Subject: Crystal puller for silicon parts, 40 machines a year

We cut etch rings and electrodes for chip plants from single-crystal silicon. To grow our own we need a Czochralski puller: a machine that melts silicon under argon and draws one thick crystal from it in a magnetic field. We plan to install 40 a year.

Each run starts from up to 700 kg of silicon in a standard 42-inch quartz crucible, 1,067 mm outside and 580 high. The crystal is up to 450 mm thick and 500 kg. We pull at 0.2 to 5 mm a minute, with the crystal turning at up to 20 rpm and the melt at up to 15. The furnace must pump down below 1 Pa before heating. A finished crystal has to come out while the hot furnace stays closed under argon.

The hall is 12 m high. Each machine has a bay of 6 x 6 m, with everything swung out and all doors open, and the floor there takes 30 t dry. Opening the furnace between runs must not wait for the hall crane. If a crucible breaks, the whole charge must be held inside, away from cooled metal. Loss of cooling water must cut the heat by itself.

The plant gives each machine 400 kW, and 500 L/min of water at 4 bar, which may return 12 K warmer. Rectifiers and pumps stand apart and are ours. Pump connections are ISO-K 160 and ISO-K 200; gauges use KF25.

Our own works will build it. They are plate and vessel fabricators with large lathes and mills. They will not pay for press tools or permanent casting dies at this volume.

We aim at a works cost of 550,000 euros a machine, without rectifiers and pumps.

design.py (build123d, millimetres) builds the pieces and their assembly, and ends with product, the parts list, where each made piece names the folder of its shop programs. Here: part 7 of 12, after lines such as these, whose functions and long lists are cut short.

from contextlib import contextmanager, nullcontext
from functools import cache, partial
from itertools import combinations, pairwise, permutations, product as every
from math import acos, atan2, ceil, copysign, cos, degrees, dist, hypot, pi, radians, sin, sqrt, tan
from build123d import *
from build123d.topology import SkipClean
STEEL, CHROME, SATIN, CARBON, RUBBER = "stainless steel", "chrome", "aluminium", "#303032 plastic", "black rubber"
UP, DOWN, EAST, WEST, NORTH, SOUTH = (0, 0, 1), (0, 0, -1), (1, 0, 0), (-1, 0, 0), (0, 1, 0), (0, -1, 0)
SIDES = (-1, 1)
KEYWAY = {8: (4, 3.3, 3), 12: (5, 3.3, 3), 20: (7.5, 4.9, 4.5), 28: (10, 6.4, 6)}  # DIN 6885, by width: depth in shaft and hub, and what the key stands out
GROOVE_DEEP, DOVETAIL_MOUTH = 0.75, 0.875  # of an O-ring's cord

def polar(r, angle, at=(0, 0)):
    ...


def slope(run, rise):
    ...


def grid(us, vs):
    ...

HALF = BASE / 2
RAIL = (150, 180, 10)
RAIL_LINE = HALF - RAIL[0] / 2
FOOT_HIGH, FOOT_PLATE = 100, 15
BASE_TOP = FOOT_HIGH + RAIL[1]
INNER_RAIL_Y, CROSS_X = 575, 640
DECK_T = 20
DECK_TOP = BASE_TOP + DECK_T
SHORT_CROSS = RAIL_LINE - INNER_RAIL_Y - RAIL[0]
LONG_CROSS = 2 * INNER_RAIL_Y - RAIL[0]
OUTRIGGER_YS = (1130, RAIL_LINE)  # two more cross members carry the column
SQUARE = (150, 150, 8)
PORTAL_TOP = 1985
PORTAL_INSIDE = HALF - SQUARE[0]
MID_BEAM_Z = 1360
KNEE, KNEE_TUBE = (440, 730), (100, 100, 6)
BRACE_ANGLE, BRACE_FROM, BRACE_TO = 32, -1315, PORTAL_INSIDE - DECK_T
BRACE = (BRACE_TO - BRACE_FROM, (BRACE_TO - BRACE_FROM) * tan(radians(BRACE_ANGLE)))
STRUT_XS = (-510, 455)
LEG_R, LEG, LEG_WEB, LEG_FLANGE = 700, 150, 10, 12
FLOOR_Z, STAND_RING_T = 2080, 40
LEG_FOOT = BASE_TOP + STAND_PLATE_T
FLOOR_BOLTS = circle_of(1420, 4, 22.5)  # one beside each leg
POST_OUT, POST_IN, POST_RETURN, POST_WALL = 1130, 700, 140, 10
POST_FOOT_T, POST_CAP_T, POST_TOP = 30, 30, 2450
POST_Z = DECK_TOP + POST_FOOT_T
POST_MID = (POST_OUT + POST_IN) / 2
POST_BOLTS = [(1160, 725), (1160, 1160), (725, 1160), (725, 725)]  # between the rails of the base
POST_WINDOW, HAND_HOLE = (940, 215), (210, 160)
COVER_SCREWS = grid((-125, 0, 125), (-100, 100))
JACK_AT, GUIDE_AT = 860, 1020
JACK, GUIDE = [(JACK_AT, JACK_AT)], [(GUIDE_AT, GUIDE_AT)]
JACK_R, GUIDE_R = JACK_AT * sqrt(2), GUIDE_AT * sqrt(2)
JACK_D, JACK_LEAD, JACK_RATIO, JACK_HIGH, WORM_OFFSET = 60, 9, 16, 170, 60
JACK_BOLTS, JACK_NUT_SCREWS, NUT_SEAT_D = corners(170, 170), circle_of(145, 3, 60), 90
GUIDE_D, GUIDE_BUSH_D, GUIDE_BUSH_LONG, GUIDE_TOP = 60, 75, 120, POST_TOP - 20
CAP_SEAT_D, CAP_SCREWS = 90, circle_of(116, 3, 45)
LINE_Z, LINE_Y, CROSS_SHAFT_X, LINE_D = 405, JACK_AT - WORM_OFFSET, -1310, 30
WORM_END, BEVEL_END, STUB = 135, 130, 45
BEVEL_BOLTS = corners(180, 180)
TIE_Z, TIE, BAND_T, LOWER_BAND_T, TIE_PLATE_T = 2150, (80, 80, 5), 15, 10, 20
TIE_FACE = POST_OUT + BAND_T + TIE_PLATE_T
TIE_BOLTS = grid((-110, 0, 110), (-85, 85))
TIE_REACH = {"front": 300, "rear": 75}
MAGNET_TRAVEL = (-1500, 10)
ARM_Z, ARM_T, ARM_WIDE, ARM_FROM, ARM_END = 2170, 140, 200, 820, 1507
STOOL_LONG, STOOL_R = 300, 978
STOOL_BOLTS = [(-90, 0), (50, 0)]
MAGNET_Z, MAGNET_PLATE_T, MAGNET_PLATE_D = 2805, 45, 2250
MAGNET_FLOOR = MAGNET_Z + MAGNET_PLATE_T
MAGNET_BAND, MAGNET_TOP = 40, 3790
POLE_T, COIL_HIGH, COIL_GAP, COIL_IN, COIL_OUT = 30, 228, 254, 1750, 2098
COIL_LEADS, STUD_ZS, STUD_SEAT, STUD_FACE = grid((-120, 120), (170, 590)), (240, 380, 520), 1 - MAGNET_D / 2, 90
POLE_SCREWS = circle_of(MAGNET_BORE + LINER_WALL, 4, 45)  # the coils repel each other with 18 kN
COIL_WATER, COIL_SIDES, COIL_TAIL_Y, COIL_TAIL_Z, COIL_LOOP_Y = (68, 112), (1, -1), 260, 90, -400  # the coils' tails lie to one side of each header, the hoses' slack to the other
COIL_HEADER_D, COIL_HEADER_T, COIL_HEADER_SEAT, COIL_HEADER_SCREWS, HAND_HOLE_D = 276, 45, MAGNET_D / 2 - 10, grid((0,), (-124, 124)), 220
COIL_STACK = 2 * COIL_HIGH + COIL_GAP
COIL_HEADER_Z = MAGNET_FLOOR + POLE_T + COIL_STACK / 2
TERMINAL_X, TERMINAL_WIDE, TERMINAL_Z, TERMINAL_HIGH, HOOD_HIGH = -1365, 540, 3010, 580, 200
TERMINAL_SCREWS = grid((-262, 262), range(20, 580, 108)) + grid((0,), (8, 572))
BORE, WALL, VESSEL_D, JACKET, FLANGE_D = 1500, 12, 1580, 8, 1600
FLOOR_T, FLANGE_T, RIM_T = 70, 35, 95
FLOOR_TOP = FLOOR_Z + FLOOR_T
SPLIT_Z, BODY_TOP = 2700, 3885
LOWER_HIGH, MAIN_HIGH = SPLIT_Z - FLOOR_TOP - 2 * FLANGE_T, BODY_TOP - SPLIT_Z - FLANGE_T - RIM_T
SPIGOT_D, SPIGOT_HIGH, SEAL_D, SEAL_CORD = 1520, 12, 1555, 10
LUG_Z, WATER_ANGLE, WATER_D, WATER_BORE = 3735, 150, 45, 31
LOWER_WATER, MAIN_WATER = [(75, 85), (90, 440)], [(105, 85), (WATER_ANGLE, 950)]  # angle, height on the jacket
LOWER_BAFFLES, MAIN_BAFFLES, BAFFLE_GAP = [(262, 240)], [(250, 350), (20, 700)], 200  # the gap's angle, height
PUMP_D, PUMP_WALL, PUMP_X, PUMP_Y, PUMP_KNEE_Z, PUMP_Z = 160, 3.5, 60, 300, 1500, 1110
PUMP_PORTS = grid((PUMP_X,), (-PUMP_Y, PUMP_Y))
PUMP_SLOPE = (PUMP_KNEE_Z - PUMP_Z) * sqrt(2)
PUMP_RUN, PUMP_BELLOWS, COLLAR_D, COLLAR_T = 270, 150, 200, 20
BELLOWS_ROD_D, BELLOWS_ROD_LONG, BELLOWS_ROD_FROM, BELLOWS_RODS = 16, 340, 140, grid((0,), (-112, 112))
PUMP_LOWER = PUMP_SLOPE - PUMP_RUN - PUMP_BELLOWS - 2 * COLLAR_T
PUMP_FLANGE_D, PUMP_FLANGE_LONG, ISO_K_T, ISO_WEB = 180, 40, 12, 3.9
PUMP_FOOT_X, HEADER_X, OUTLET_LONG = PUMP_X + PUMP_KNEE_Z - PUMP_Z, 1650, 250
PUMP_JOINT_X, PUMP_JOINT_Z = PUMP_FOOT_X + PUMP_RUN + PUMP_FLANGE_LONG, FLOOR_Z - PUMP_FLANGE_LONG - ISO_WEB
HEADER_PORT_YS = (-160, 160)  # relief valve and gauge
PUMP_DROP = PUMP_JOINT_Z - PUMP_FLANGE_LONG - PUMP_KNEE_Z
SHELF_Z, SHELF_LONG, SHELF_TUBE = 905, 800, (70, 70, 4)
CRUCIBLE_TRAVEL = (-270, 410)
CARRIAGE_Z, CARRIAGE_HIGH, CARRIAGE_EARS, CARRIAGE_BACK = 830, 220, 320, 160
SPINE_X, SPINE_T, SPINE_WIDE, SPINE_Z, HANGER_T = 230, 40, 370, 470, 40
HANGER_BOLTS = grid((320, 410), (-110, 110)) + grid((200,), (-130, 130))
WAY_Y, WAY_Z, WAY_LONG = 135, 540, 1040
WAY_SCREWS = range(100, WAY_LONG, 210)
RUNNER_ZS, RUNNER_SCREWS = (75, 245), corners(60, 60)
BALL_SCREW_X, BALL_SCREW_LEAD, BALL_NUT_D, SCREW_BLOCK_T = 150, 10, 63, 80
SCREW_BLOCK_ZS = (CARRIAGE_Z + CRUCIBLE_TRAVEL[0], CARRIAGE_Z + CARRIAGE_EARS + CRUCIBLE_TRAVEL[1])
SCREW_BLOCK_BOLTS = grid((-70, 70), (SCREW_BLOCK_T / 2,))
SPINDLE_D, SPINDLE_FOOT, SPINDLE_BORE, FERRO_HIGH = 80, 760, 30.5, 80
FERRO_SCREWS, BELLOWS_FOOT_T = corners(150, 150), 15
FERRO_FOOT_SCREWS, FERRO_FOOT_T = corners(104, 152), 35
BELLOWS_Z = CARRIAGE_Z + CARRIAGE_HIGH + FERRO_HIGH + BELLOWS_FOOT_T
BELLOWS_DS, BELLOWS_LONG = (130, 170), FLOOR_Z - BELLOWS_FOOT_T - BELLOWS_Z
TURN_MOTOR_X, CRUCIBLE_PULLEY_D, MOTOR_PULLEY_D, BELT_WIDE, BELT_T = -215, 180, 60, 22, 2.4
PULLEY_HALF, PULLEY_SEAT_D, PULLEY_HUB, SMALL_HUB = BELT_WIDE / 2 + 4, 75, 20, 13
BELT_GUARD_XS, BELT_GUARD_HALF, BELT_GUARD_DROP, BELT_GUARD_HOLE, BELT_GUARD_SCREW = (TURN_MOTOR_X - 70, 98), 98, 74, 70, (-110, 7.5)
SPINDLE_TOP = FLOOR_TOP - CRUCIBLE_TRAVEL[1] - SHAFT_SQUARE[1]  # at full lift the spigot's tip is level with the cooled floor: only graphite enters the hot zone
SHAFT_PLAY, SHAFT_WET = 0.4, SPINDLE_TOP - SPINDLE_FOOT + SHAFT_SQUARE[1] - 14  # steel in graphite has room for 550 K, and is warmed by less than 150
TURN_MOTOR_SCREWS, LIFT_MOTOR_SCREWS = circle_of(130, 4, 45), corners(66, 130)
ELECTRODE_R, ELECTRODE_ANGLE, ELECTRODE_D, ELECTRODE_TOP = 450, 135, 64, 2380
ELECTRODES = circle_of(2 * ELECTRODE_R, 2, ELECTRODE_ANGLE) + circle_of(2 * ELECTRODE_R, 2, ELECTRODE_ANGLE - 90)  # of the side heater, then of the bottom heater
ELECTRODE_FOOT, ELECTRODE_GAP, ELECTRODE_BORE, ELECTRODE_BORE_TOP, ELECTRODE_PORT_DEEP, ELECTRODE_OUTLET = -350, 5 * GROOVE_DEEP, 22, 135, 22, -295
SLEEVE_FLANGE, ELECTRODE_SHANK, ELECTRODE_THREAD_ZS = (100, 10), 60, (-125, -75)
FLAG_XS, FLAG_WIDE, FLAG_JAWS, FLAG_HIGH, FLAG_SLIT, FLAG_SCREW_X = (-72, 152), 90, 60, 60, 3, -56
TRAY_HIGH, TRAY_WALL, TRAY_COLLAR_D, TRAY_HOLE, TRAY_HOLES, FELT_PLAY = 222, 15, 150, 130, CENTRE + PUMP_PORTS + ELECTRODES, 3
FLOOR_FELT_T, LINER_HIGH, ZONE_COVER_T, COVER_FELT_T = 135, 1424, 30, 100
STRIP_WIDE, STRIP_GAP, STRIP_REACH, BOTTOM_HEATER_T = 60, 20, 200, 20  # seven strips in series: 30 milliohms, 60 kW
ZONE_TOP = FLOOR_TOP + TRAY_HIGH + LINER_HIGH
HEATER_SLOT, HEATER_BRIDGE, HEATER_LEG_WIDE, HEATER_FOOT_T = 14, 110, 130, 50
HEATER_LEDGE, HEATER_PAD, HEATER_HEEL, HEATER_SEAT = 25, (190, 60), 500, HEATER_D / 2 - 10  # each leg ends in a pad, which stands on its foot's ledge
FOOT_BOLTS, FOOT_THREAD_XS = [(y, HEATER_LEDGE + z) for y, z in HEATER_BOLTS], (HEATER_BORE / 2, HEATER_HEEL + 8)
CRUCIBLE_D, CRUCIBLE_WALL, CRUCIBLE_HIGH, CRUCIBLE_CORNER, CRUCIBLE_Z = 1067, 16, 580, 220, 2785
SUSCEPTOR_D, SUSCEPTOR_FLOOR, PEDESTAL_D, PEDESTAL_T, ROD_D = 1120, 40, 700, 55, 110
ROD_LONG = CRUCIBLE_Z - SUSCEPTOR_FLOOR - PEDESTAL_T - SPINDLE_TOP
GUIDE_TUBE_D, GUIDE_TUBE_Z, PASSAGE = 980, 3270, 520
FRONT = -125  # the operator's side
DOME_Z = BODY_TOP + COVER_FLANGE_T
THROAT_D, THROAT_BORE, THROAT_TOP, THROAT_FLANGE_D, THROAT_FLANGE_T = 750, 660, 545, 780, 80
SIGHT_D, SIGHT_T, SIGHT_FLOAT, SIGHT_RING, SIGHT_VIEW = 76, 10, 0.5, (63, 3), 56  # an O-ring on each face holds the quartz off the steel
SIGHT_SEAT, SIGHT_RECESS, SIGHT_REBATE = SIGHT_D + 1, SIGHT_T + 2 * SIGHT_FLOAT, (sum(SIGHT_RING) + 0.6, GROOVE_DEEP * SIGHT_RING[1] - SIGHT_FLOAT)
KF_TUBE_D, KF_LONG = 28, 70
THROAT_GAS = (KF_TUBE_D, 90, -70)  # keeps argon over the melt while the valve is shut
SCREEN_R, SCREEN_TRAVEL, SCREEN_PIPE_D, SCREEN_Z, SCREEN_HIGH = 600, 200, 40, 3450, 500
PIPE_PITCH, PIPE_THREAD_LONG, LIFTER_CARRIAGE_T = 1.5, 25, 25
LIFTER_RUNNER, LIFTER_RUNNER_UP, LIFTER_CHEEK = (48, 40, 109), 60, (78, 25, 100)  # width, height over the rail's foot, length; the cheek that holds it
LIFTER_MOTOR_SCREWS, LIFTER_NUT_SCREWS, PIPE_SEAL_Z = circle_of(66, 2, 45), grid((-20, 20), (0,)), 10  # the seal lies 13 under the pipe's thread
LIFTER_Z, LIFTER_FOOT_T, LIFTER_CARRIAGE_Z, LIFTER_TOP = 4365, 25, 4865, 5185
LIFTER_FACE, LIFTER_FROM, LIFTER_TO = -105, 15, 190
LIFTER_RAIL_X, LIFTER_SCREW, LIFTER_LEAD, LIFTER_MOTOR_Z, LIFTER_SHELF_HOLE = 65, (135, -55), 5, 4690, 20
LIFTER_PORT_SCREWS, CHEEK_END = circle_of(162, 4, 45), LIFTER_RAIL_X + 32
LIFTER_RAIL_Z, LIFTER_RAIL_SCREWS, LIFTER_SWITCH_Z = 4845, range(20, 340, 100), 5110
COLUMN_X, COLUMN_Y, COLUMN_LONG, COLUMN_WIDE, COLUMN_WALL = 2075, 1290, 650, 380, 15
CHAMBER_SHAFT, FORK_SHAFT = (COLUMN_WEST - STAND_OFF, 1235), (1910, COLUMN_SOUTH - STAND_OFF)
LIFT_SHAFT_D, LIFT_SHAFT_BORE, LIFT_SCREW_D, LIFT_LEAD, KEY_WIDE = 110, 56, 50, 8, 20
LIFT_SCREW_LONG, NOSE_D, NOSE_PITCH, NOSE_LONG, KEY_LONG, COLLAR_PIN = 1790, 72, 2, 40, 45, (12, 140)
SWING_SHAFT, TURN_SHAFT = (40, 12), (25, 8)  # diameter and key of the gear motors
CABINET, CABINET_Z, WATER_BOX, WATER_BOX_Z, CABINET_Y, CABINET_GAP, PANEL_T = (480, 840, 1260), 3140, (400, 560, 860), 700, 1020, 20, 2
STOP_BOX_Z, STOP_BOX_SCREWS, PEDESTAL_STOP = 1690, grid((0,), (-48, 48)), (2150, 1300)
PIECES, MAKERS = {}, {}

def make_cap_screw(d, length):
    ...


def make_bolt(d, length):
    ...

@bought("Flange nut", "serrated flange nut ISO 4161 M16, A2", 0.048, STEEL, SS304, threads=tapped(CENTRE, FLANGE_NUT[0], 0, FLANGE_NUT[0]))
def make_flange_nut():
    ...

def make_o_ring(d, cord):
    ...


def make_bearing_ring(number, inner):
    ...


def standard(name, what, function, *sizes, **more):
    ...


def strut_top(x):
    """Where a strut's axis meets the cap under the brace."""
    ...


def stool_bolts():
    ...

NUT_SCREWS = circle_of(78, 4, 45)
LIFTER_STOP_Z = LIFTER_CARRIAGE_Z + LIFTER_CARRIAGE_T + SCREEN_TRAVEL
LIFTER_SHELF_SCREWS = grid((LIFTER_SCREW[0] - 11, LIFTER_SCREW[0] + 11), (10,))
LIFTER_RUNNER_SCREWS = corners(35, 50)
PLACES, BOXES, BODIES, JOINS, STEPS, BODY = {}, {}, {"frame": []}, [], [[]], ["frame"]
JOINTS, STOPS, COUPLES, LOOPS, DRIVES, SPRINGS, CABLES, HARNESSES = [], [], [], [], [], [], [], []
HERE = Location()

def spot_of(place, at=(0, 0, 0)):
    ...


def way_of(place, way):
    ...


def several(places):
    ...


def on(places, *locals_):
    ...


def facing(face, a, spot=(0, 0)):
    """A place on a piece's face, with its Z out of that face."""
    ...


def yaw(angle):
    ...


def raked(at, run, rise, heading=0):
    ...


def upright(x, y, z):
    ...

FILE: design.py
@cache
def own_box(name):
    box = MAKERS[name]().bounding_box()
    return list(every(*zip(box.min, box.max)))


def all_of(name):
    return [f"{name}-{k + 1}" for k in range(len(PLACES[name]))]


def last(name):
    return all_of(name)[-1]


def join(copy, names, how):
    """Joins a copy to those of the named pieces or copies that lie against it in its body."""
    for other in (c for name in names.split(", ") for c in (all_of(name) if name in PLACES else [name])):
        if other != copy and other in BODIES[BODY[-1]] and all(a[0] < b[1] + 0.6 and b[0] < a[1] + 0.6 for a, b in zip(BOXES[copy], BOXES[other])):
            JOINS.append([copy, other, how])


def coming(place, way, travel):
    if isinstance(way, str):
        return {"in_place": way}
    if isinstance(way, list):
        return {"path": [way_of(place, move) for move in way]}
    return {"from": way_of(place, way), "travel": travel}


def put(name, places, way=UP, travel=100, at=HERE, **joins):
    """places and way lie in the frame (or each of the frames) at; way None is each copy's own Z, and "with" the step before."""
    for frame in several(at):
        for local in several(places):
            place = frame * local
            PLACES.setdefault(name, []).append(place)
            copy, steps = last(name), STEPS[-1]
            BOXES[copy] = [(min(v), max(v)) for v in zip(*(spot_of(place, c) for c in own_box(name)))]
            BODIES[BODY[-1]].append(copy)
            for how, names in joins.items():
                join(copy, names, how)
            if way == "with":
                steps[-1]["put"].append(copy)
            else:
                steps.append({"put": [copy], **(coming(frame, way, travel) if way else coming(place, UP, travel))})


def screws(d, length, at, spots, face, a, then=(), hexagon=False):
    """Screws whose heads bear on the face at a, in the frames at; then: their further way out of a tight place."""
    kind = ("Bolt", "ISO4017", make_bolt) if hexagon else ("Cap screw", "ISO4762", make_cap_screw)
    name = standard(f"{kind[0]} M{d}x{length}", f"{kind[1]} M{d}x{length}", kind[2], d, length, finish="blackened steel" if hexagon else STEEL)
    way = [way_of(facing(face, a), (0, 0, length + 2)), *then] if then else None
    put(name, [facing(face, a, s) for s in spots], way, length + 2, at)


def bolts(d, length, at, spots, face, a):
    screws(d, length, at, spots, face, a, hexagon=True)


def key_place(d, z, wide=KEY_WIDE):
    return Pos(d / 2 - KEYWAY[wide][0], 0, z)


def set_screw(wheel, bore, wide, z, then=()):
    """Its tip bears on the key."""
    screws(6, 16, wheel, [(0, z)], "+X", bore / 2 + KEYWAY[wide][2] + 16, then)


def o_ring(d, cord, faces, at=HERE, travel=30, **joins):
    """In its groove under each face's z = 0."""
    name = standard(f"O ring {d - cord}x{cord}", f"ORING {d - cord}x{cord}", make_o_ring, d, cord, material="rubber FKM", finish=RUBBER)
    put(name, on(faces, Pos(0, 0, -0.375 * cord)), None, travel, at, **joins)


def rod_seal(d, face, seat):
    """Squeezed into the recess round a shaft, under the face's z = 0."""
    o_ring(d + 3, 3, face * Pos(0, 0, -0.7), travel=40, press=seat)


def sight_glass(face):
    """Between two O-rings, in the recess under the face's z = 0; its cover pulls up on that face."""
    o_ring(*SIGHT_RING, Pos(0, 0, SIGHT_FLOAT - SIGHT_RECESS), face, 40)
    put("Sight glass", Pos(0, 0, -SIGHT_RECESS / 2), at=face)
    o_ring(*SIGHT_RING, Pos(0, 0, SIGHT_REBATE[1]), face)


def bearing(number, place, turning, way=UP, travel=60, at=HERE, seat=None, shaft=None):
    """Pressed into its seat or onto its shaft, whichever is there already."""
    put(standard(f"Bearing {number} outer", f"BEARING {number}", make_bearing_ring, number, False), place, way, travel, at, **({"press": seat} if seat else {}))
    with body(turning):
        put(standard(f"Bearing {number} inner", f"BEARING {number}", make_bearing_ring, number, True), place, "with", at=at, **({"press": shaft} if shaft else {}))


def unit(case, output, turning, place, way=None, travel=100, **joins):
    """A bought unit: its case in this body, its moving part in another."""
    put(case, place, way, travel)
    with body(turning):
        put(output, place, "with", **joins)


@contextmanager
def body(name):
    BODIES.setdefault(name, [])
    BODY.append(name)
    yield
    BODY.pop()


@contextmanager
def aside(name, way=UP, travel=300, at=HERE):
    """A group that is built on the bench and goes in as one."""
    STEPS.append([])
    yield
    steps = STEPS.pop()
    STEPS[-1] += [{"group": name, "steps": steps}, {"put": ["@" + name], **coming(at, way, travel)}]


def joint(name, kind, base, moves, at, axis=UP, span=None, **more):
    JOINTS.append({"name": name, "type": kind, "on": base, "moves": moves, "at": list(at), "axis": list(axis), **({"range": list(span)} if span else {}), **more})


def stop(name, at, *between):
    STOPS.append({"joint": name, "at": at, "between": list(between)})


def couple(follows, driver, ratio, *between, **more):
    COUPLES.append({"follows": follows, "drive": driver, **({"ratio": ratio} if ratio else {}), **({"between": list(between)} if between else {}), **more})


def drive(name, case, output, rated, peak, speed, brake=False):
    DRIVES.append({"joint": name, "by": [case, output], "rated": rated, "peak": peak, "speed": speed, "brake": brake})


def stretches(copy, base, a, moves, b):
    SPRINGS.append({"copy": copy, "from": [base, list(a)], "to": [moves, list(b)]})


def cable(d, finish, *through):
    CABLES.append({"d": d, "finish": finish, "through": [[on_body, list(at), list(way)] for on_body, at, way in through]})


def lead(kind, *path):
    """A cable or hose round the corners of a path; a name in it is the body that carries the corners after it."""
    (d, finish), owner, knots = kind, "frame", []
    for item in path:
        if isinstance(item, str):
            owner = item
        elif not knots or (Vector(item) - knots[-1][1]).length > 1:
            knots.append((owner, Vector(item)))
    legs = [b - a for (_, a), (_, b) in zip(knots, knots[1:])]
    through = [(*knots[0], legs[0])]
    for (owner, corner), before, behind in zip(knots[1:], legs, legs[1:]):
        reach = min(10 * d, 0.48 * before.length, 0.48 * behind.length)
        through += [(owner, corner - before.normalized() * reach, before), (owner, corner + behind.normalized() * reach, behind)]
    through.append((*knots[-1], legs[-1]))
    cable(d, finish, *((owner, [round(v, 1) for v in at], [round(v, 3) for v in way.normalized()]) for owner, at, way in through))


def spots_of(place, *points):
    return [spot_of(place, at) for at in points]


def round_about(r, z, start, end):
    """Corners on an arc about the furnace axis."""
    n = max(1, round(abs(end - start) / 30))
    return [(*polar(r, start + (end - start) * k / n), z) for k in range(n + 1)]


def copies(name):
    piece = MAKERS[name]()
    return [place * piece for place in PLACES[name]]


QUARTERS = [yaw(a) for a in (0, 90, 180, 270)]
HALVES = QUARTERS[::2]
DIAGONALS = on(QUARTERS, yaw(45))
THROAT_INLET = yaw(THROAT_GAS[1]) * facing("+X", THROAT_BORE / 2 + KF_LONG, (0, DOME_Z + THROAT_TOP + THROAT_GAS[2]))
LIFTERS = on(HALVES, yaw(FRONT + 90) * Pos(SCREEN_R, 0))


def fit_base():
    z, inside = FOOT_HIGH + RAIL[1] / 2, HALF - RAIL[0]
    heel_x = HALF + LONG_CROSS + RAIL[0] / 2
    feet = [Pos(-RAIL_LINE, s * 1330) * yaw(90) for s in SIDES] + [Pos(1345, s * 1365) for s in SIDES]
    feet += [Pos(heel_x, COLUMN_Y + s * 205) * yaw(90) for s in SIDES]
    put("Foot sole", feet)
    put("Foot stub", upright(0, 0, FOOT_PLATE), at=feet, weld="Foot sole")
    put("Weld pad", Pos(0, 0, FOOT_HIGH - DECK_T), at=feet, weld="Foot stub")
    put("Side rail", Pos(10 - HALF, -RAIL_LINE, z), at=HALVES, weld="Weld pad")
    put("Rail cap", [Pos(HALF - 10, s * RAIL_LINE, z) for s in SIDES], at=HALVES, weld="Side rail")
    put("Long rail", Pos(-inside, -RAIL_LINE, z), travel=200, at=QUARTERS[1::2], weld="Side rail, Weld pad")
    put("Long rail", Pos(-inside, -INNER_RAIL_Y, z), travel=200, at=HALVES, weld="Long rail")
    put("Short cross member", [Pos(x, -inside, z) * yaw(90) for x in (-CROSS_X, 0, CROSS_X)], travel=200, at=HALVES, weld="Side rail, Long rail")
    put("Long cross member", Pos(CROSS_X, RAIL[0] / 2 - INNER_RAIL_Y, z) * yaw(90), travel=200, at=HALVES, weld="Long rail")
    put("Long cross member", [Pos(HALF, y, z) for y in OUTRIGGER_YS], travel=200, weld="Long rail, Rail cap")
    put("Short cross member", Pos(heel_x, COLUMN_Y - SHORT_CROSS / 2, z) * yaw(90), travel=200, weld="Long cross member, Weld pad")
    put("Deck plate", on(Pos(0, 0, BASE_TOP + DECK_T / 2), HERE, Rot(180, 0, 0)), at=HALVES, weld="Long rail, Short cross member, Side rail")
    put("Gearbox plate", Pos(CROSS_SHAFT_X, 0, BASE_TOP), weld="Long rail")


def fit_stand():
    with aside("stand"):
        put("Stand plate", Pos(0, 0, BASE_TOP), weld="Long rail, Long cross member")
        put("Stand leg", Pos(LEG_R, 0, LEG_FOOT), at=DIAGONALS, weld="Stand plate")
        put("Rail cap", Pos(LEG_R + LEG / 2, 0, 1500), EAST, at=DIAGONALS, weld="Stand leg")  # the same plate battens the legs
        put("Stand ring", Pos(0, 0, FLOOR_Z - STAND_RING_T), weld="Stand leg")


def fit_jack(k):
    at = QUARTERS[k]
    x, y, _ = spot_of(at, (JACK_AT, JACK_AT, 0))
    jack, arm = Pos(x, y, POST_Z) * yaw(0 if y > 0 else 180), at * yaw(45) * Pos(0, 0, ARM_Z)
    screw, line = f"jack screw {k + 1}", f"line shaft {1 if y > 0 else 2}"
    with aside(f"jack {k + 1}", [(0, 0, 2), (-500, -500, 0)], at=at):
        put("Jack case", jack)
        with body(screw):
            put("Jack screw", jack, "with")
        with body(line):
            put("Jack worm", jack * Pos(0, -WORM_OFFSET, LINE_Z - POST_Z), "with", clamp="Line shaft")
        put("Screw gaiter", jack * Pos(0, 0, JACK_HIGH), travel=2000)
        with body("magnet"):
            put("Jack nut", arm * Pos(JACK_R, 0), travel=300)
            put("Magnet arm", arm, travel=300)
            put("Guide bush", arm * Pos(GUIDE_R, 0, ARM_T - GUIDE_BUSH_LONG), travel=150, press="Magnet arm")
            for u, v in JACK_NUT_SCREWS:
                screws(10, 35, arm * Pos(JACK_R, 0), [(u, v)], "-Z", -15, [(0, 0, -10), (6 * u, 6 * v, 0)])
            put("Grease nipple", facing("+X", ARM_END, (0, ARM_T - GUIDE_BUSH_LONG / 2)), None, 20, arm)
    for u, v in JACK_BOLTS:
        screws(12, 35, at * Pos(JACK_AT, JACK_AT, POST_Z), [(u, v)], "+Z", 20, [(0, 0, JACK_HIGH), (0, -2 * v if u == v > 0 else 0, 10), (-400, -400, 0)])
    put("Guide bar", Pos(GUIDE_AT, GUIDE_AT, POST_Z), travel=2200, at=at)
    put("Guide cap", Pos(GUIDE_AT, GUIDE_AT, POST_TOP), travel=150, at=at)
    bearing(6206, Pos(x, y, POST_TOP - 55), screw, shaft="Jack screw")
    put("Screw cap", Pos(JACK_AT, JACK_AT, POST_TOP), at=at, press="Bearing 6206 outer")
    screws(10, 35, on(at, Pos(*JACK[0]), Pos(*GUIDE[0])), CAP_SCREWS, "+Z", POST_TOP + 14)
    joint(screw, "hinge", "frame", screw, (x, y, POST_Z + 100))
    couple(screw, "magnet lift", -360 / JACK_LEAD, last("Jack screw"), last("Jack nut"), unit=True)
    stretches(last("Screw gaiter"), "frame", (x, y, POST_Z + JACK_HIGH), "magnet", (x, y, ARM_Z - 25))


def fit_post(k):
    """It is built up on the bench, then slid along the deck into the line shaft's coupling."""
    at, shell = QUARTERS[k], "Driven post shell" if k in (1, 2) else "Post shell"
    walls = lambda u, z, flip=0: [Pos(POST_OUT, u, z), Pos(u, POST_OUT, z) * yaw(90) * Rot(flip, 0, 0)]
    with aside(f"post {k + 1}", [(copysign(150, spot_of(at, (1, 1, 0))[0]), 0, 0), (0, 0, 300)]):
        put("Post foot", Pos(0, 0, DECK_TOP), at=at)
        put("Guide socket", Pos(GUIDE_AT, GUIDE_AT, POST_Z), at=at, weld="Post foot")
        put(shell, Pos(0, 0, POST_Z), travel=400, at=at, weld="Post foot")
        put("Post cap", Pos(0, 0, POST_TOP - POST_CAP_T), at=at, weld=shell)
        put("Post upper band", HERE, EAST, at=on(at, *walls(POST_MID, TIE_Z)), weld=shell)
        put("Post lower band", HERE, EAST, at=on(at, *walls(POST_MID, 750, 180)), weld=shell)
        if k == 0:
            fit_switches(SWITCHES["magnet"])
        fit_jack(k)
    for x, y in POST_BOLTS:
        screws(16, 50, at, [(x, y)], "+Z", POST_Z, [(2 * (x - POST_MID), 2 * (y - POST_MID), 0)])
    return on(at, *walls(POST_WINDOW[0], POST_Z + POST_WINDOW[1])[:1 + (k in (1, 2))])


def fit_tie(name, at, reach=0):
    """A tie outside the two posts at +x of the frame at."""
    x, half = TIE_FACE + reach + TIE[0] / 2, POST_MID + 135
    plates = [Pos(TIE_FACE - TIE_PLATE_T, s * POST_MID, TIE_Z) for s in SIDES]
    with aside(f"{name} tie", UP, 500):
        put("Side tie", Pos(x, -half, TIE_Z) * yaw(90), at=at)
        put("Tie cap", [Pos(x, s * half, TIE_Z) * yaw(s * 90) for s in SIDES], at=at, weld="Side tie")
        arm = {"front": "Long tie arm", "rear": "Foot stub"}.get(name, "Side tie")
        if name == "rear":  # it stands off on two capped stubs of the base's tube
            for piece, out, onto in (("Rail cap", reach - 10, "Side tie"), (arm, 0, "Rail cap")):
                put(piece, [Pos(TIE_FACE + out, s * POST_MID, TIE_Z) * Rot(90, 0, 0) for s in SIDES], WEST, at=at, weld=onto)
        if name == "front":
            put(arm, [Pos(TIE_FACE, s * (half - TIE[0] / 2), TIE_Z) for s in SIDES], at=at, weld="Side tie")
        put("Tie plate", plates, WEST, at=at, weld=arm)
        if name == "front":
            put("Tie gusset", [Pos(TIE_FACE + reach, s * (half - TIE[0]), TIE_Z + 28) * Rot(0, 180, 0) * Rot(90 + s * 90, 0, 0) for s in SIDES], at=at, weld="Side tie, " + arm)
        for s in SIDES if name == "near" else ():
            put("Tie rib", [Pos(TIE_FACE, e * POST_MID + v, TIE_Z + s * TIE[1] / 2) * Rot(90 - s * 90, 0, 0) for e in SIDES for v in (-55, 55)], EAST, at=at, weld="Side tie, Tie plate")
    screws(12, 35, on(at, *plates), TIE_BOLTS, "+X", TIE_PLATE_T)


def fit_magnet_lift():
    joint("magnet lift", "slide", "frame", "magnet", (GUIDE_AT, GUIDE_AT, ARM_Z), UP, MAGNET_TRAVEL)
    covers, centre = [], Pos(CROSS_SHAFT_X, 0, LINE_Z)
    for n, s in ((1, 1), (2, -1)):
        line = f"line shaft {n}"
        covers += fit_post(2 * n - 2)
        with body(line):
            put("Line shaft", HERE, [(STUB, 0, 0), (0, 0, 160), (400, 400, 0)], at=HALVES[n - 1] * Pos(JACK_AT - WORM_END, LINE_Y, LINE_Z) * yaw(180), clamp="Jack worm")
        covers += fit_post(2 * n - 1)
        with body(line):
            put("Link shaft", Pos(-JACK_AT - WORM_END, s * LINE_Y, LINE_Z) * yaw(180), WEST, 250, clamp="Jack worm")
        joint(line, "hinge", "frame", line, (JACK_AT, s * LINE_Y, LINE_Z), EAST)
        couple(line, f"jack screw {2 * n}", s * JACK_RATIO, f"Jack worm-{2 * n}", f"Jack screw-{2 * n}", unit=True)
    with aside("magnet gearing", [(-STUB, 0, 0), (0, 0, 300)]):
        unit("Magnet motor", "Magnet motor shaft", "cross shaft", centre)
        for n, s in ((1, 1), (2, -1)):
            corner = centre * Pos(0, s * LINE_Y)
            with body("cross shaft"):
                put("Cross shaft", centre * yaw(90 * s) * Pos(BEVEL_END, 0), (0, s, 0), clamp="Magnet motor shaft")
            unit("Corner gearbox", "Corner gearbox shaft", "cross shaft" if s > 0 else "line shaft 2", corner * yaw(-90 if s > 0 else 0), (0, s, 0), clamp="Cross shaft, Link shaft")
            with body("line shaft 1" if s > 0 else "cross shaft"):
                put("Corner gearbox shaft", corner * yaw(0 if s > 0 else 90), "with", clamp="Cross shaft, Link shaft")
    screws(12, 35, [centre * Pos(0, y) for y in (-LINE_Y, 0, LINE_Y)], BEVEL_BOLTS, "+Z", DECK_TOP + 20 - LINE_Z)
    put("Post cover", HERE, EAST, 15, at=covers)
    screws(6, 16, covers, COVER_SCREWS, "+X", 3)
    for name, at in zip(("rear", "far", "front", "near"), QUARTERS):
        fit_tie(name, at, TIE_REACH.get(name, 0))
    joint("cross shaft", "hinge", "frame", "cross shaft", (CROSS_SHAFT_X, 0, LINE_Z), NORTH)
    couple("cross shaft", "line shaft 2", -1, "Corner gearbox shaft-4", "Corner gearbox shaft-3", unit=True)
    stop("magnet lift", MAGNET_TRAVEL[0], "Magnet arm-1", "Guide socket-1")
    stop("magnet lift", MAGNET_TRAVEL[1], "Magnet arm-1", "Guide cap-1")
    drive("magnet lift", "Magnet motor-1", "Magnet motor shaft-1", 140000, 280000, 6.7, True)


def fit_portal():
    posts = [(RAIL_LINE, s * RAIL_LINE) for s in SIDES]
    put("Portal post", [upright(*at, BASE_TOP) for at in posts], weld="Side rail")
    put("Rail cap", [upright(x + (RAIL[1] - SQUARE[0]) / 2, y, PORTAL_TOP - 10) for x, y in posts], weld="Portal post")
    put("Long rail", [Pos(RAIL_LINE, -PORTAL_INSIDE, z) * yaw(90) for z in (MID_BEAM_Z, PORTAL_TOP - RAIL[1] / 2)], EAST, 200, weld="Portal post")
    knee_z = MID_BEAM_Z - RAIL[1] / 2 - KNEE[1]
    put("Portal knee", [raked((RAIL_LINE - 25, s * PORTAL_INSIDE, knee_z), *KNEE, -90 * s) for s in SIDES], EAST, 200, weld="Portal post, Long rail")
    put("Portal gusset", [Pos(PORTAL_INSIDE - 15, s * (HALF - 295), MID_BEAM_Z - 30) for s in SIDES], WEST, 50, weld="Portal post, Long rail")
    for s in SIDES:
        y = s * RAIL_LINE
        put("Weld pad", [Pos(BRACE_FROM + u, y, BASE_TOP) for u in (-45, 155)], weld="Side rail")
        sole = all_of("Weld pad")[-2:]
        put("Weld pad", facing("+X", BRACE_TO, (y, DECK_TOP + BRACE[1] - 8)), weld="Portal post")
        for name, x in zip(("Short strut", "Long strut"), STRUT_XS):
            put("Weld pad", Pos(x, y, BASE_TOP), weld="Side rail")
            put(name, upright(x, y, DECK_TOP), weld="Weld pad")
            put("Weld pad", raked((x, y, strut_top(x)), *BRACE), weld=name)
        put("Raking brace", raked((BRACE_FROM, y, DECK_TOP), *BRACE), (0, s, 0), 200, weld=", ".join(sole + all_of("Weld pad")[-5::2]))


def fit_magnet():
    with body("magnet"):
        with aside("magnet", UP, 1200):
            put("Magnet stool", Pos(STOOL_R, 0, ARM_Z + ARM_T), at=DIAGONALS)
            put("Magnet plate", Pos(0, 0, MAGNET_Z))
            screws(16, 50, HERE, stool_bolts(), "+Z", MAGNET_Z + 25)
            put("Magnet band", Pos(0, 0, MAGNET_FLOOR), weld="Magnet plate")
            put("Magnet yoke", Pos(0, 0, MAGNET_FLOOR + MAGNET_BAND), weld="Magnet band")
            put("Terminal box", Pos(0, 0, TERMINAL_Z), WEST, weld="Magnet yoke")
            put("Terminal roof", Pos(0, 0, TERMINAL_Z), WEST, weld="Magnet yoke, Terminal box")
            put("Terminal hood", Pos(0, 0, TERMINAL_Z + TERMINAL_HIGH), WEST, weld="Terminal roof")
            lid = Pos(TERMINAL_X, 0, TERMINAL_Z)
            put("Terminal frame", lid, WEST, weld="Terminal box, Terminal roof")
            z = MAGNET_FLOOR + POLE_T
            put("Pole ring", Pos(0, 0, MAGNET_FLOOR), travel=1000, weld="Magnet plate")
            put("Magnet liner", Pos(0, 0, z), travel=1000, weld="Pole ring")
            put("Magnet coil", Pos(0, 0, z), travel=1000, glue="Pole ring")  # bedded in the impregnating resin
            put("Coil spacer", Pos(0, 0, z + COIL_HIGH), travel=1000, glue="Magnet coil")
            put("Magnet coil", Pos(0, 0, z + COIL_HIGH + COIL_GAP), travel=1000, glue="Coil spacer")
            put("Pole ring", Pos(0, 0, z + COIL_STACK), travel=300)
            screws(10, 60, HERE, POLE_SCREWS, "+Z", z + COIL_STACK + POLE_T)
            put("Magnet band", Pos(0, 0, MAGNET_TOP - MAGNET_BAND), weld="Magnet yoke")
            headers = [yaw(angle) * Pos(COIL_HEADER_SEAT, 0, COIL_HEADER_Z) * Rot(90 - 90 * side, 0, 0) for angle, side in zip(COIL_WATER, COIL_SIDES)]
            put("Coil header", HERE, EAST, 300, headers)
            screws(12, 60, headers, COIL_HEADER_SCREWS, "+X", COIL_HEADER_T)
            put("Stud terminal", [facing("-X", STUD_SEAT, (0, MAGNET_FLOOR + MAGNET_BAND + up)) for up in STUD_ZS], WEST, 350)
            put("Terminal lid", lid * Pos(-20, 0), WEST)
            screws(6, 16, lid, TERMINAL_SCREWS, "-X", -24)
        screws(16, 50, on(DIAGONALS, Pos(STOOL_R, 0)), STOOL_BOLTS, "-Z", ARM_Z + ARM_T - 22, [(0, 0, -590), (0, 1400, 0)])


def pump_joints(y):
    """The faces of a pump line's two flanges."""
    return Pos(PUMP_X, y, PUMP_JOINT_Z), facing("+X", PUMP_JOINT_X, (y, PUMP_Z))


def fit_pump_line(s):
    y = s * PUMP_Y
    (top, end), down = pump_joints(y), raked((PUMP_X, y, PUMP_KNEE_Z), 1, -1)
    with aside(f"pump line {s}", [(0, -y, 0), (-420, 0, 0), (0, 0, 1500)]):
        put("Pump flange", top)
        put("Pump downpipe", raked((PUMP_X, y, PUMP_KNEE_Z + PUMP_DROP), 0, -1), DOWN, weld="Pump flange")
        put("Pump run", HERE, EAST, at=down, weld="Pump downpipe")
        put("Pump collar", Pos(PUMP_RUN, 0), EAST, at=down, weld="Pump run")
        put("Pump bellows", facing("+X", PUMP_RUN + COLLAR_T), EAST, at=down, weld="Pump collar")
        put("Pump collar", Pos(PUMP_RUN + COLLAR_T + PUMP_BELLOWS, 0), EAST, at=down, weld="Pump bellows")
        put("Flange nut", [facing("+X", PUMP_RUN + COLLAR_T, at) for at in BELLOWS_RODS], NORTH, at=down)
        put("Bellows rod", [Pos(BELLOWS_ROD_FROM, *at) for at in BELLOWS_RODS], EAST, BELLOWS_ROD_LONG, down, weld=last("Pump collar"))
        put("Pump lower slope", Pos(PUMP_SLOPE - PUMP_LOWER, 0), EAST, at=down, weld=last("Pump collar"))
        put("Pump run", Pos(PUMP_FOOT_X, y, PUMP_Z), EAST, weld="Pump lower slope")
        put("Pump flange", end, EAST, weld="Pump run")
    put("Centring ring", [top, end], None, 20)


def fit_pump_claws(face, then):
    for angle in range(45, 360, 90):
        claw = face * yaw(angle) * Pos(PUMP_FLANGE_D / 2, 0, ISO_WEB / 2)
        put("Port claw", claw, [way_of(claw, (50, 0, 0)), *then], clamp="Pump flange")


def fit_motor_pulley(place):
    put("Motor pulley", place, None)
    set_screw(place, *TURN_SHAFT, -PULLEY_HALF - SMALL_HUB / 2, [(0, 0, 100)])


def fit_crucible_drive():
    spine, carriage = Pos(SPINE_X, 0, SPINE_Z), Pos(0, 0, CARRIAGE_Z)
    top, pulley_z = CARRIAGE_Z + CARRIAGE_HIGH, CARRIAGE_Z - 30
    put("Drive spine", spine)
    put("Drive hanger", Pos(0, 0, FLOOR_Z), weld="Drive spine")
    put("Drive rib", [spine * Pos(SPINE_T, s * 165) for s in SIDES], EAST, weld="Drive spine, Drive hanger")
    for y in (-WAY_Y, WAY_Y):
        put("Crucible rail", Pos(SPINE_X, y, WAY_Z), WEST)
        screws(12, 35, Pos(SPINE_X, y, WAY_Z), grid((0,), WAY_SCREWS), "-X", -21)
        with body("crucible carriage"):
            put("Crucible runner", [Pos(SPINE_X, y, CARRIAGE_Z + z) for z in RUNNER_ZS[::-1]], DOWN, 720)
    with body("crucible carriage"):
        put("Crucible carriage", carriage, WEST, 200)
        screws(10, 60, [carriage * Pos(0, *at) for at in grid((-WAY_Y, WAY_Y), RUNNER_ZS)], RUNNER_SCREWS, "-X", CARRIAGE_BACK - 45)
        put("Crucible nut", Pos(BALL_SCREW_X, 0, top), travel=220)
        screws(8, 35, Pos(BALL_SCREW_X, 0, top), NUT_SCREWS, "+Z", 14, [(0, 0, 150), (-400, 0, 0)])
    with body("crucible screw"):
        put("Crucible screw", Pos(BALL_SCREW_X, 0, SCREW_BLOCK_ZS[0]), DOWN, 1300)
    unit("Thrust cup", "Thrust cone", "crucible screw", Pos(BALL_SCREW_X, 0, SCREW_BLOCK_ZS[0] - 32), DOWN, press="Crucible screw")
    for face, z in zip(("-Z", "+Z"), SCREW_BLOCK_ZS):
        seat = facing(face, z, (BALL_SCREW_X, 0))
        put("Screw block", seat, None, 140, press="Thrust cup")
        screws(16, 50, seat, SCREW_BLOCK_BOLTS, "+X", SPINE_X + 24 - BALL_SCREW_X, [(300, 0, 0)])
    bearing(6206, Pos(0, 0, 40), "crucible screw", UP, 100, seat, "Screw block", "Crucible screw")
    unit("Crucible lift motor", "Crucible lift hub", "crucible screw", seat * Pos(0, 0, SCREW_BLOCK_T), UP, 50, clamp="Crucible screw")
    screws(8, 35, seat, LIFT_MOTOR_SCREWS, "+Z", SCREW_BLOCK_T + 12)
    with body("crucible carriage"):
        bearing(6016, carriage, "crucible", DOWN, seat="Crucible carriage")
        bearing(6016, Pos(0, 0, top - 22), "crucible", seat="Crucible carriage")
        motor = facing("-Z", CARRIAGE_Z + 15, (TURN_MOTOR_X, 0))
        unit("Turn motor", "Turn motor shaft", "crucible motor", motor, UP)
        screws(8, 35, motor, TURN_MOTOR_SCREWS, "+Z", 15)
        with body("crucible motor"):
            fit_motor_pulley(motor * Pos(0, 0, CARRIAGE_Z + 15 - pulley_z))
        with body("crucible"):
            put("Crucible shaft", Pos(0, 0, SPINDLE_FOOT), travel=400, press="Bearing 6016 inner")
            put("Parallel key", key_place(PULLEY_SEAT_D, SPINDLE_FOOT + 5 + KEY_LONG / 2), [(15, 0, 0), (0, 400, 0)])
            put("Crucible pulley", Pos(0, 0, pulley_z), DOWN)
            set_screw(Pos(0, 0, pulley_z), PULLEY_SEAT_D, KEY_WIDE, -PULLEY_HALF - PULLEY_HUB / 2)
        put("Crucible belt", Pos(0, 0, pulley_z) * yaw(180), "wound")
        put("Belt guard", carriage, DOWN)
        for face, s in (("-Y", -1), ("+Y", 1)):
            screws(6, 16, carriage, [BELT_GUARD_SCREW], face, s * (BELT_GUARD_HALF + PANEL_T))
        unit("Water union", "Water union rotor", "crucible", Pos(0, 0, SPINDLE_FOOT), DOWN, SHAFT_WET)
        put("Crucible seal", Pos(0, 0, top), travel=1250)
        screws(10, 60, HERE, FERRO_FOOT_SCREWS, "+Z", top + FERRO_FOOT_T, [(0, 0, FERRO_HIGH)])
        o_ring(150, 5, Pos(0, 0, top + FERRO_HIGH + 5 * GROOVE_DEEP), travel=1200)
    with aside("crucible bellows", UP, 1200):
        with body("crucible carriage"):
            put("Bellows foot", Pos(0, 0, BELLOWS_Z))
        put("Bellows foot", facing("-Z", BELLOWS_Z + BELLOWS_LONG))
        put("Crucible bellows", facing("-Z", BELLOWS_Z + BELLOWS_LONG), WEST, 250, weld="Bellows foot-2")  # welded to the lower foot too, which is of another body
    with body("crucible carriage"):
        screws(10, 35, HERE, FERRO_SCREWS, "+Z", BELLOWS_Z)
    o_ring(150, 5, Pos(0, 0, FLOOR_Z), travel=200)
    joint("crucible lift", "slide", "frame", "crucible carriage", (SPINE_X - 20, WAY_Y, CARRIAGE_Z + 160), UP, CRUCIBLE_TRAVEL)
    joint("crucible screw", "hinge", "frame", "crucible screw", (BALL_SCREW_X, 0, SCREW_BLOCK_ZS[1] + 48))
    joint("crucible turn", "hinge", "crucible carriage", "crucible", (0, 0, top - 11))
    joint("crucible motor", "hinge", "crucible carriage", "crucible motor", (TURN_MOTOR_X, 0, CARRIAGE_Z + 40))
    for at, block_ in zip(CRUCIBLE_TRAVEL, all_of("Screw block")):
        stop("crucible lift", at, "Crucible carriage-1", block_)
    couple("crucible screw", "crucible lift", -360 / BALL_SCREW_LEAD, "Crucible screw-1", "Crucible nut-1", unit=True)
    couple("crucible motor", "crucible turn", None, last("Motor pulley"), "Crucible pulley-1", belt="Crucible belt-1")
    stretches("Crucible bellows-1", "frame", (0, 0, BELLOWS_Z + BELLOWS_LONG), "crucible carriage", (0, 0, BELLOWS_Z))
    drive("crucible lift", "Crucible lift motor-1", "Crucible lift hub-1", 50000, 100000, 5, True)
    drive("crucible turn", last("Turn motor"), last("Turn motor shaft"), 54, 110, 120)  # what the belt carries, 600 N

def fit_furnace_floor():
    for s in SIDES:
        fit_pump_line(s)
    with aside("furnace floor", UP, 2200):
        fit_crucible_drive()
        with aside("bottom plate"):
            put("Bottom plate", Pos(0, 0, FLOOR_Z))
            put("Channel ring", Pos(0, 0, FLOOR_Z), DOWN, weld="Bottom plate")
            put("Pump flange", [facing("-Z", FLOOR_Z - PUMP_FLANGE_LONG, at) for at in PUMP_PORTS], DOWN, weld="Bottom plate")
        for x, y in HANGER_BOLTS:
            screws(16, 50, HERE, [(x, y)], "-Z", FLOOR_Z - 24, [(0, 0, -20), (0, copysign(800, y), 0) if x < SPINE_X else (600, 0, 0)])
        for x, y in FERRO_SCREWS:
            screws(10, 35, HERE, [(x, y)], "-Z", BELLOWS_Z + BELLOWS_LONG, [(0, 0, -100), (0, copysign(900, y), 0)])
        for at in ELECTRODES:
            put("Electrode sleeve", [facing("+Z", FLOOR_TOP + ELECTRODE_GAP - SLEEVE_FLANGE[1], at), facing("-Z", FLOOR_Z, at)], None, 50)
            o_ring(105, 5, Pos(*at, FLOOR_TOP + ELECTRODE_GAP))
            put("Electrode", Pos(*at, FLOOR_TOP), travel=400)
            put("Electrode nut", Pos(*at, FLOOR_Z - SLEEVE_FLANGE[1]), DOWN, 300)
            shroud = Pos(*at, FLOOR_TOP) * yaw(copysign(90, at[1]))
            flag = shroud * Pos(0, 0, ELECTRODE_THREAD_ZS[0] - FLAG_HIGH)
            put("Heater terminal", flag, DOWN, 300, clamp="Electrode")
            screws(12, 60, flag, [(FLAG_SCREW_X, FLAG_HIGH / 2)], "+Y", FLAG_JAWS / 2, [(0, 0, -300)])
            put("Terminal shroud", shroud, DOWN, 290, snap="Electrode")
    bolts(20, 65, HERE, FLOOR_BOLTS, "-Z", FLOOR_Z - STAND_RING_T)
    fit_switches(SWITCHES["crucible"], [(0, 0, 1000)])
    fit_stop_box(facing("+Y", SPINE_WIDE / 2, (SPINE_X + SPINE_T / 2, STOP_BOX_Z)))
    for y in (-PUMP_Y, PUMP_Y):
        root = HALF + SHELF_TUBE[1]
        put("Shelf arm", upright(root - SHELF_TUBE[1] / 2, y, SHELF_Z + SHELF_TUBE[1] / 2 - SHELF_LONG), EAST, weld="Long rail")  # the same tube is its post
        put("Shelf arm", Pos(root, y, SHELF_Z), EAST, weld="Shelf arm")
        put("Head gusset", Pos(root, y, SHELF_Z - SHELF_TUBE[1] / 2), NORTH, weld="Shelf arm")  # the same plate as under the column's head is its knee
        put("Pipe saddle", Pos(root + 25, y, PUMP_Z), weld="Shelf arm")
    x, port = PUMP_JOINT_X + ISO_WEB, Pos(HEADER_X, HEADER_PORT_YS[1], PUMP_Z + PUMP_D / 2 + KF_LONG - 6)
    with aside("pump header", [(20, 0, 0), (0, 0, 58), (800, 0, 0)]):
        put("Header", Pos(HEADER_X, -PUMP_Y, PUMP_Z) * yaw(90))
        put("Header leg", [Pos(x + PUMP_FLANGE_LONG, s * PUMP_Y, PUMP_Z) * Rot(90 + 90 * s, 0, 0) for s in SIDES], WEST, weld="Header")
        put("Pump flange", [facing("-X", x, (s * PUMP_Y, PUMP_Z)) for s in SIDES], WEST, weld="Header leg")
        put("Pump outlet", Pos(HEADER_X, 0, PUMP_Z), EAST, weld="Header")
        put("Pump flange", facing("+X", HEADER_X + OUTLET_LONG, (0, PUMP_Z)), EAST, weld="Pump outlet")
        put("Small flange", port, weld="Header")
        put("Relief valve", Pos(HEADER_X, HEADER_PORT_YS[0], PUMP_Z), weld="Header")
    put("Vacuum gauge", port * Rot(0, -90, 0), travel=20, clamp="Small flange")
    for s in SIDES:
        top, end = pump_joints(s * PUMP_Y)
        fit_pump_claws(top, [(0, 0, -300), (0, s * 1700, 0)])
        fit_pump_claws(end, [(200, 0, 0), (0, 0, 520), (1700, 0, 0)])


def fit_body(name, z, high, ports, baffles, below):
    o_ring(SEAL_D, SEAL_CORD, Pos(0, 0, z))
    with aside(name.lower(), UP, 1300):
        put("Body foot flange", Pos(0, 0, z), rests=below)
        put(f"{name} shell", Pos(0, 0, z + FLANGE_T), weld="Body foot flange")
        put("Jacket baffle", [yaw(angle) * Pos(0, 0, z + FLANGE_T + up) for angle, up in baffles], travel=high, weld=f"{name} shell")
        put(f"{name} jacket", Pos(0, 0, z + FLANGE_T), travel=high + 20, weld="Body foot flange")
        put(f"{name} flange", Pos(0, 0, z + FLANGE_T + high), weld=f"{name} shell, {name} jacket")
        for angle, up in ports:
            put("Water stub" if angle == WATER_ANGLE else "Water socket", Pos(VESSEL_D / 2, 0, z + FLANGE_T + up), EAST, at=yaw(angle), weld=f"{name} jacket")
        if name == "Main body":
            put("Body lug", Pos(0, 0, LUG_Z), EAST, at=on(HALVES, yaw(slope(*FORK_SHAFT) + 90)), weld="Main body jacket")


def fit_bodies():
    fit_body("Lower body", FLOOR_TOP, LOWER_HIGH, LOWER_WATER, LOWER_BAFFLES, "Bottom plate")
    fit_magnet()
    fit_body("Main body", SPLIT_Z, MAIN_HIGH, MAIN_WATER, MAIN_BAFFLES, "Lower body flange")


def fit_hot_zone():
    deep, tray_top = 1800, FLOOR_TOP + TRAY_HIGH
    put("Spill tray", Pos(0, 0, FLOOR_TOP), travel=deep, rests="Bottom plate")
    put("Floor felt", Pos(0, 0, FLOOR_TOP + TRAY_WALL), travel=deep, rests="Spill tray")
    put("Electrode insulator", [Pos(*at, FLOOR_TOP) for at in ELECTRODES], travel=deep, rests="Bottom plate")
    put("Exhaust cap", [Pos(*at, tray_top) for at in PUMP_PORTS], travel=deep, rests="Spill tray")
    put("Bottom heater", Pos(0, 0, ELECTRODE_TOP), travel=deep)
    put("Heater bolt", [Pos(*at, ELECTRODE_TOP + BOTTOM_HEATER_T) for at in ELECTRODES[2:]], travel=deep)
    feet = on(HALVES, yaw(ELECTRODE_ANGLE) * Pos(0, 0, ELECTRODE_TOP))
    with aside("heater", UP, deep):
        put("Heater", feet[0] * Pos(0, 0, HEATER_LEDGE))
        put("Heater foot", HERE, DOWN, at=feet)
        put("Heater bolt", [facing("+X", HEATER_SEAT, at) for at in FOOT_BOLTS], None, at=feet)
    put("Heater bolt", Pos(ELECTRODE_R, 0, HEATER_FOOT_T), travel=deep, at=feet)
    for name in ("Felt cylinder", "Insulation cylinder"):
        put(name, Pos(0, 0, tray_top), travel=deep, rests="Floor felt")
    put("Insulation cylinder", Pos(0, 0, tray_top + LINER_HIGH / 2), travel=deep, rests="Insulation cylinder")
    with body("crucible"):
        put("Support rod", Pos(0, 0, SPINDLE_TOP), travel=deep, rests="Crucible shaft")
        put("Crucible tray", Pos(0, 0, SPINDLE_TOP + ROD_LONG), travel=deep, rests="Support rod")
        put("Susceptor half", Pos(0, 0, CRUCIBLE_Z - SUSCEPTOR_FLOOR), travel=deep, at=HALVES, rests="Crucible tray")
        put("Crucible", Pos(0, 0, CRUCIBLE_Z), travel=deep, rests="Susceptor half")
    put("Zone cover", Pos(0, 0, ZONE_TOP), travel=200, rests="Insulation cylinder")
    put("Guide tube", Pos(0, 0, GUIDE_TUBE_Z), travel=700, rests="Zone cover")
    for name in ("Guide felt", "Guide liner"):
        put(name, Pos(0, 0, GUIDE_TUBE_Z), travel=700, rests="Guide tube")
    put("Cover felt", Pos(0, 0, ZONE_TOP + ZONE_COVER_T), rests="Zone cover")


def fit_nipples(wall, d, ports, at):
    put("Hose nipple", Pos(d / 2, 0), EAST, at=[at * yaw(angle) * Pos(0, 0, z) for angle, z in ports], weld=wall)


def fit_lifter(n, at):
    screw, plate = f"screen screw {n}", at * Pos(0, LIFTER_FACE, LIFTER_Z)
    carriage, motor = at * Pos(0, 0, LIFTER_CARRIAGE_Z), at * Pos(*LIFTER_SCREW, LIFTER_MOTOR_Z)
    o_ring(105, 5, Pos(0, 0, LIFTER_Z), at, 600)
    with aside(f"screen bellows {n}", UP, 600):
        put("Lifter foot", Pos(0, 0, LIFTER_Z), at=at)
        put("Screen bellows", Pos(0, 0, LIFTER_Z + LIFTER_FOOT_T), at=at, weld="Lifter foot")  # welded to the carriage too, which is of another body
        with body("screen"):
            put("Lifter carriage", carriage)
            o_ring(SCREEN_PIPE_D + 3, 3, carriage * Pos(0, 0, PIPE_SEAL_Z + 1.1), snap="Lifter carriage")
    screws(8, 35, at, LIFTER_PORT_SCREWS, "+Z", LIFTER_Z + LIFTER_FOOT_T)
    with body("screen"):
        put("Lock nut", carriage * Pos(0, 0, LIFTER_CARRIAGE_T), rests="Lifter carriage")
    with aside(f"lifter motor {n}", SOUTH, 130, at):
        unit("Lifter motor", "Lifter screw", screw, motor)
        put("Lifter shelf", Pos(0, 0, LIFTER_MOTOR_Z), travel=450, at=at)
        screws(6, 25, motor, LIFTER_MOTOR_SCREWS, "+Z", 10)
        with body("screen"):
            put("Lifter nut", carriage * Pos(*LIFTER_SCREW), travel=300)
    with body("screen"):
        screws(6, 25, carriage * Pos(*LIFTER_SCREW), LIFTER_NUT_SCREWS, "-Z", -10)
    rail = at * Pos(LIFTER_RAIL_X, LIFTER_FACE)
    with aside(f"lifter plate {n}", SOUTH, 130, at):
        put("Lifter plate", plate)
        put("Lifter rail", Pos(0, 0, LIFTER_RAIL_Z), NORTH, at=rail)
        screws(6, 25, rail * Pos(0, 0, LIFTER_RAIL_Z), grid((0,), LIFTER_RAIL_SCREWS), "+Y", 11)
        with body("screen"):
            put("Lifter runner", Pos(0, 0, LIFTER_CARRIAGE_Z + LIFTER_RUNNER_UP), travel=400, at=rail)
        put("Lifter switch", Pos(LIFTER_FROM, LIFTER_FACE, LIFTER_SWITCH_Z), NORTH, at=at)
        screws(6, 25, at, [(LIFTER_FROM + 12, LIFTER_SWITCH_Z)], "+Y", LIFTER_FACE + 10)
    put("Lifter shelf", Pos(0, 0, LIFTER_STOP_Z), UP, 150, at)
    screws(10, 35, plate, grid((35, 95, 155), (LIFTER_FOOT_T / 2,)), "-Y", -20)
    screws(8, 35, [at * Pos(0, 0, z) for z in (LIFTER_MOTOR_Z, LIFTER_STOP_Z)], LIFTER_SHELF_SCREWS, "-Y", LIFTER_FACE - 20)
    with body("screen"):
        screws(6, 25, rail * Pos(0, 0, LIFTER_CARRIAGE_Z + LIFTER_RUNNER_UP), LIFTER_RUNNER_SCREWS, "+Y", 30 + LIFTER_CHEEK[1])
    joint(screw, "hinge", "frame", screw, spot_of(motor, (0, 0, -20)))
    couple(screw, "screen lift", -360 / LIFTER_LEAD, last("Lifter screw"), last("Lifter nut"), unit=True)
    stretches(last("Screen bellows"), "frame", spot_of(at, (0, 0, LIFTER_Z + LIFTER_FOOT_T)), "screen", spot_of(carriage))
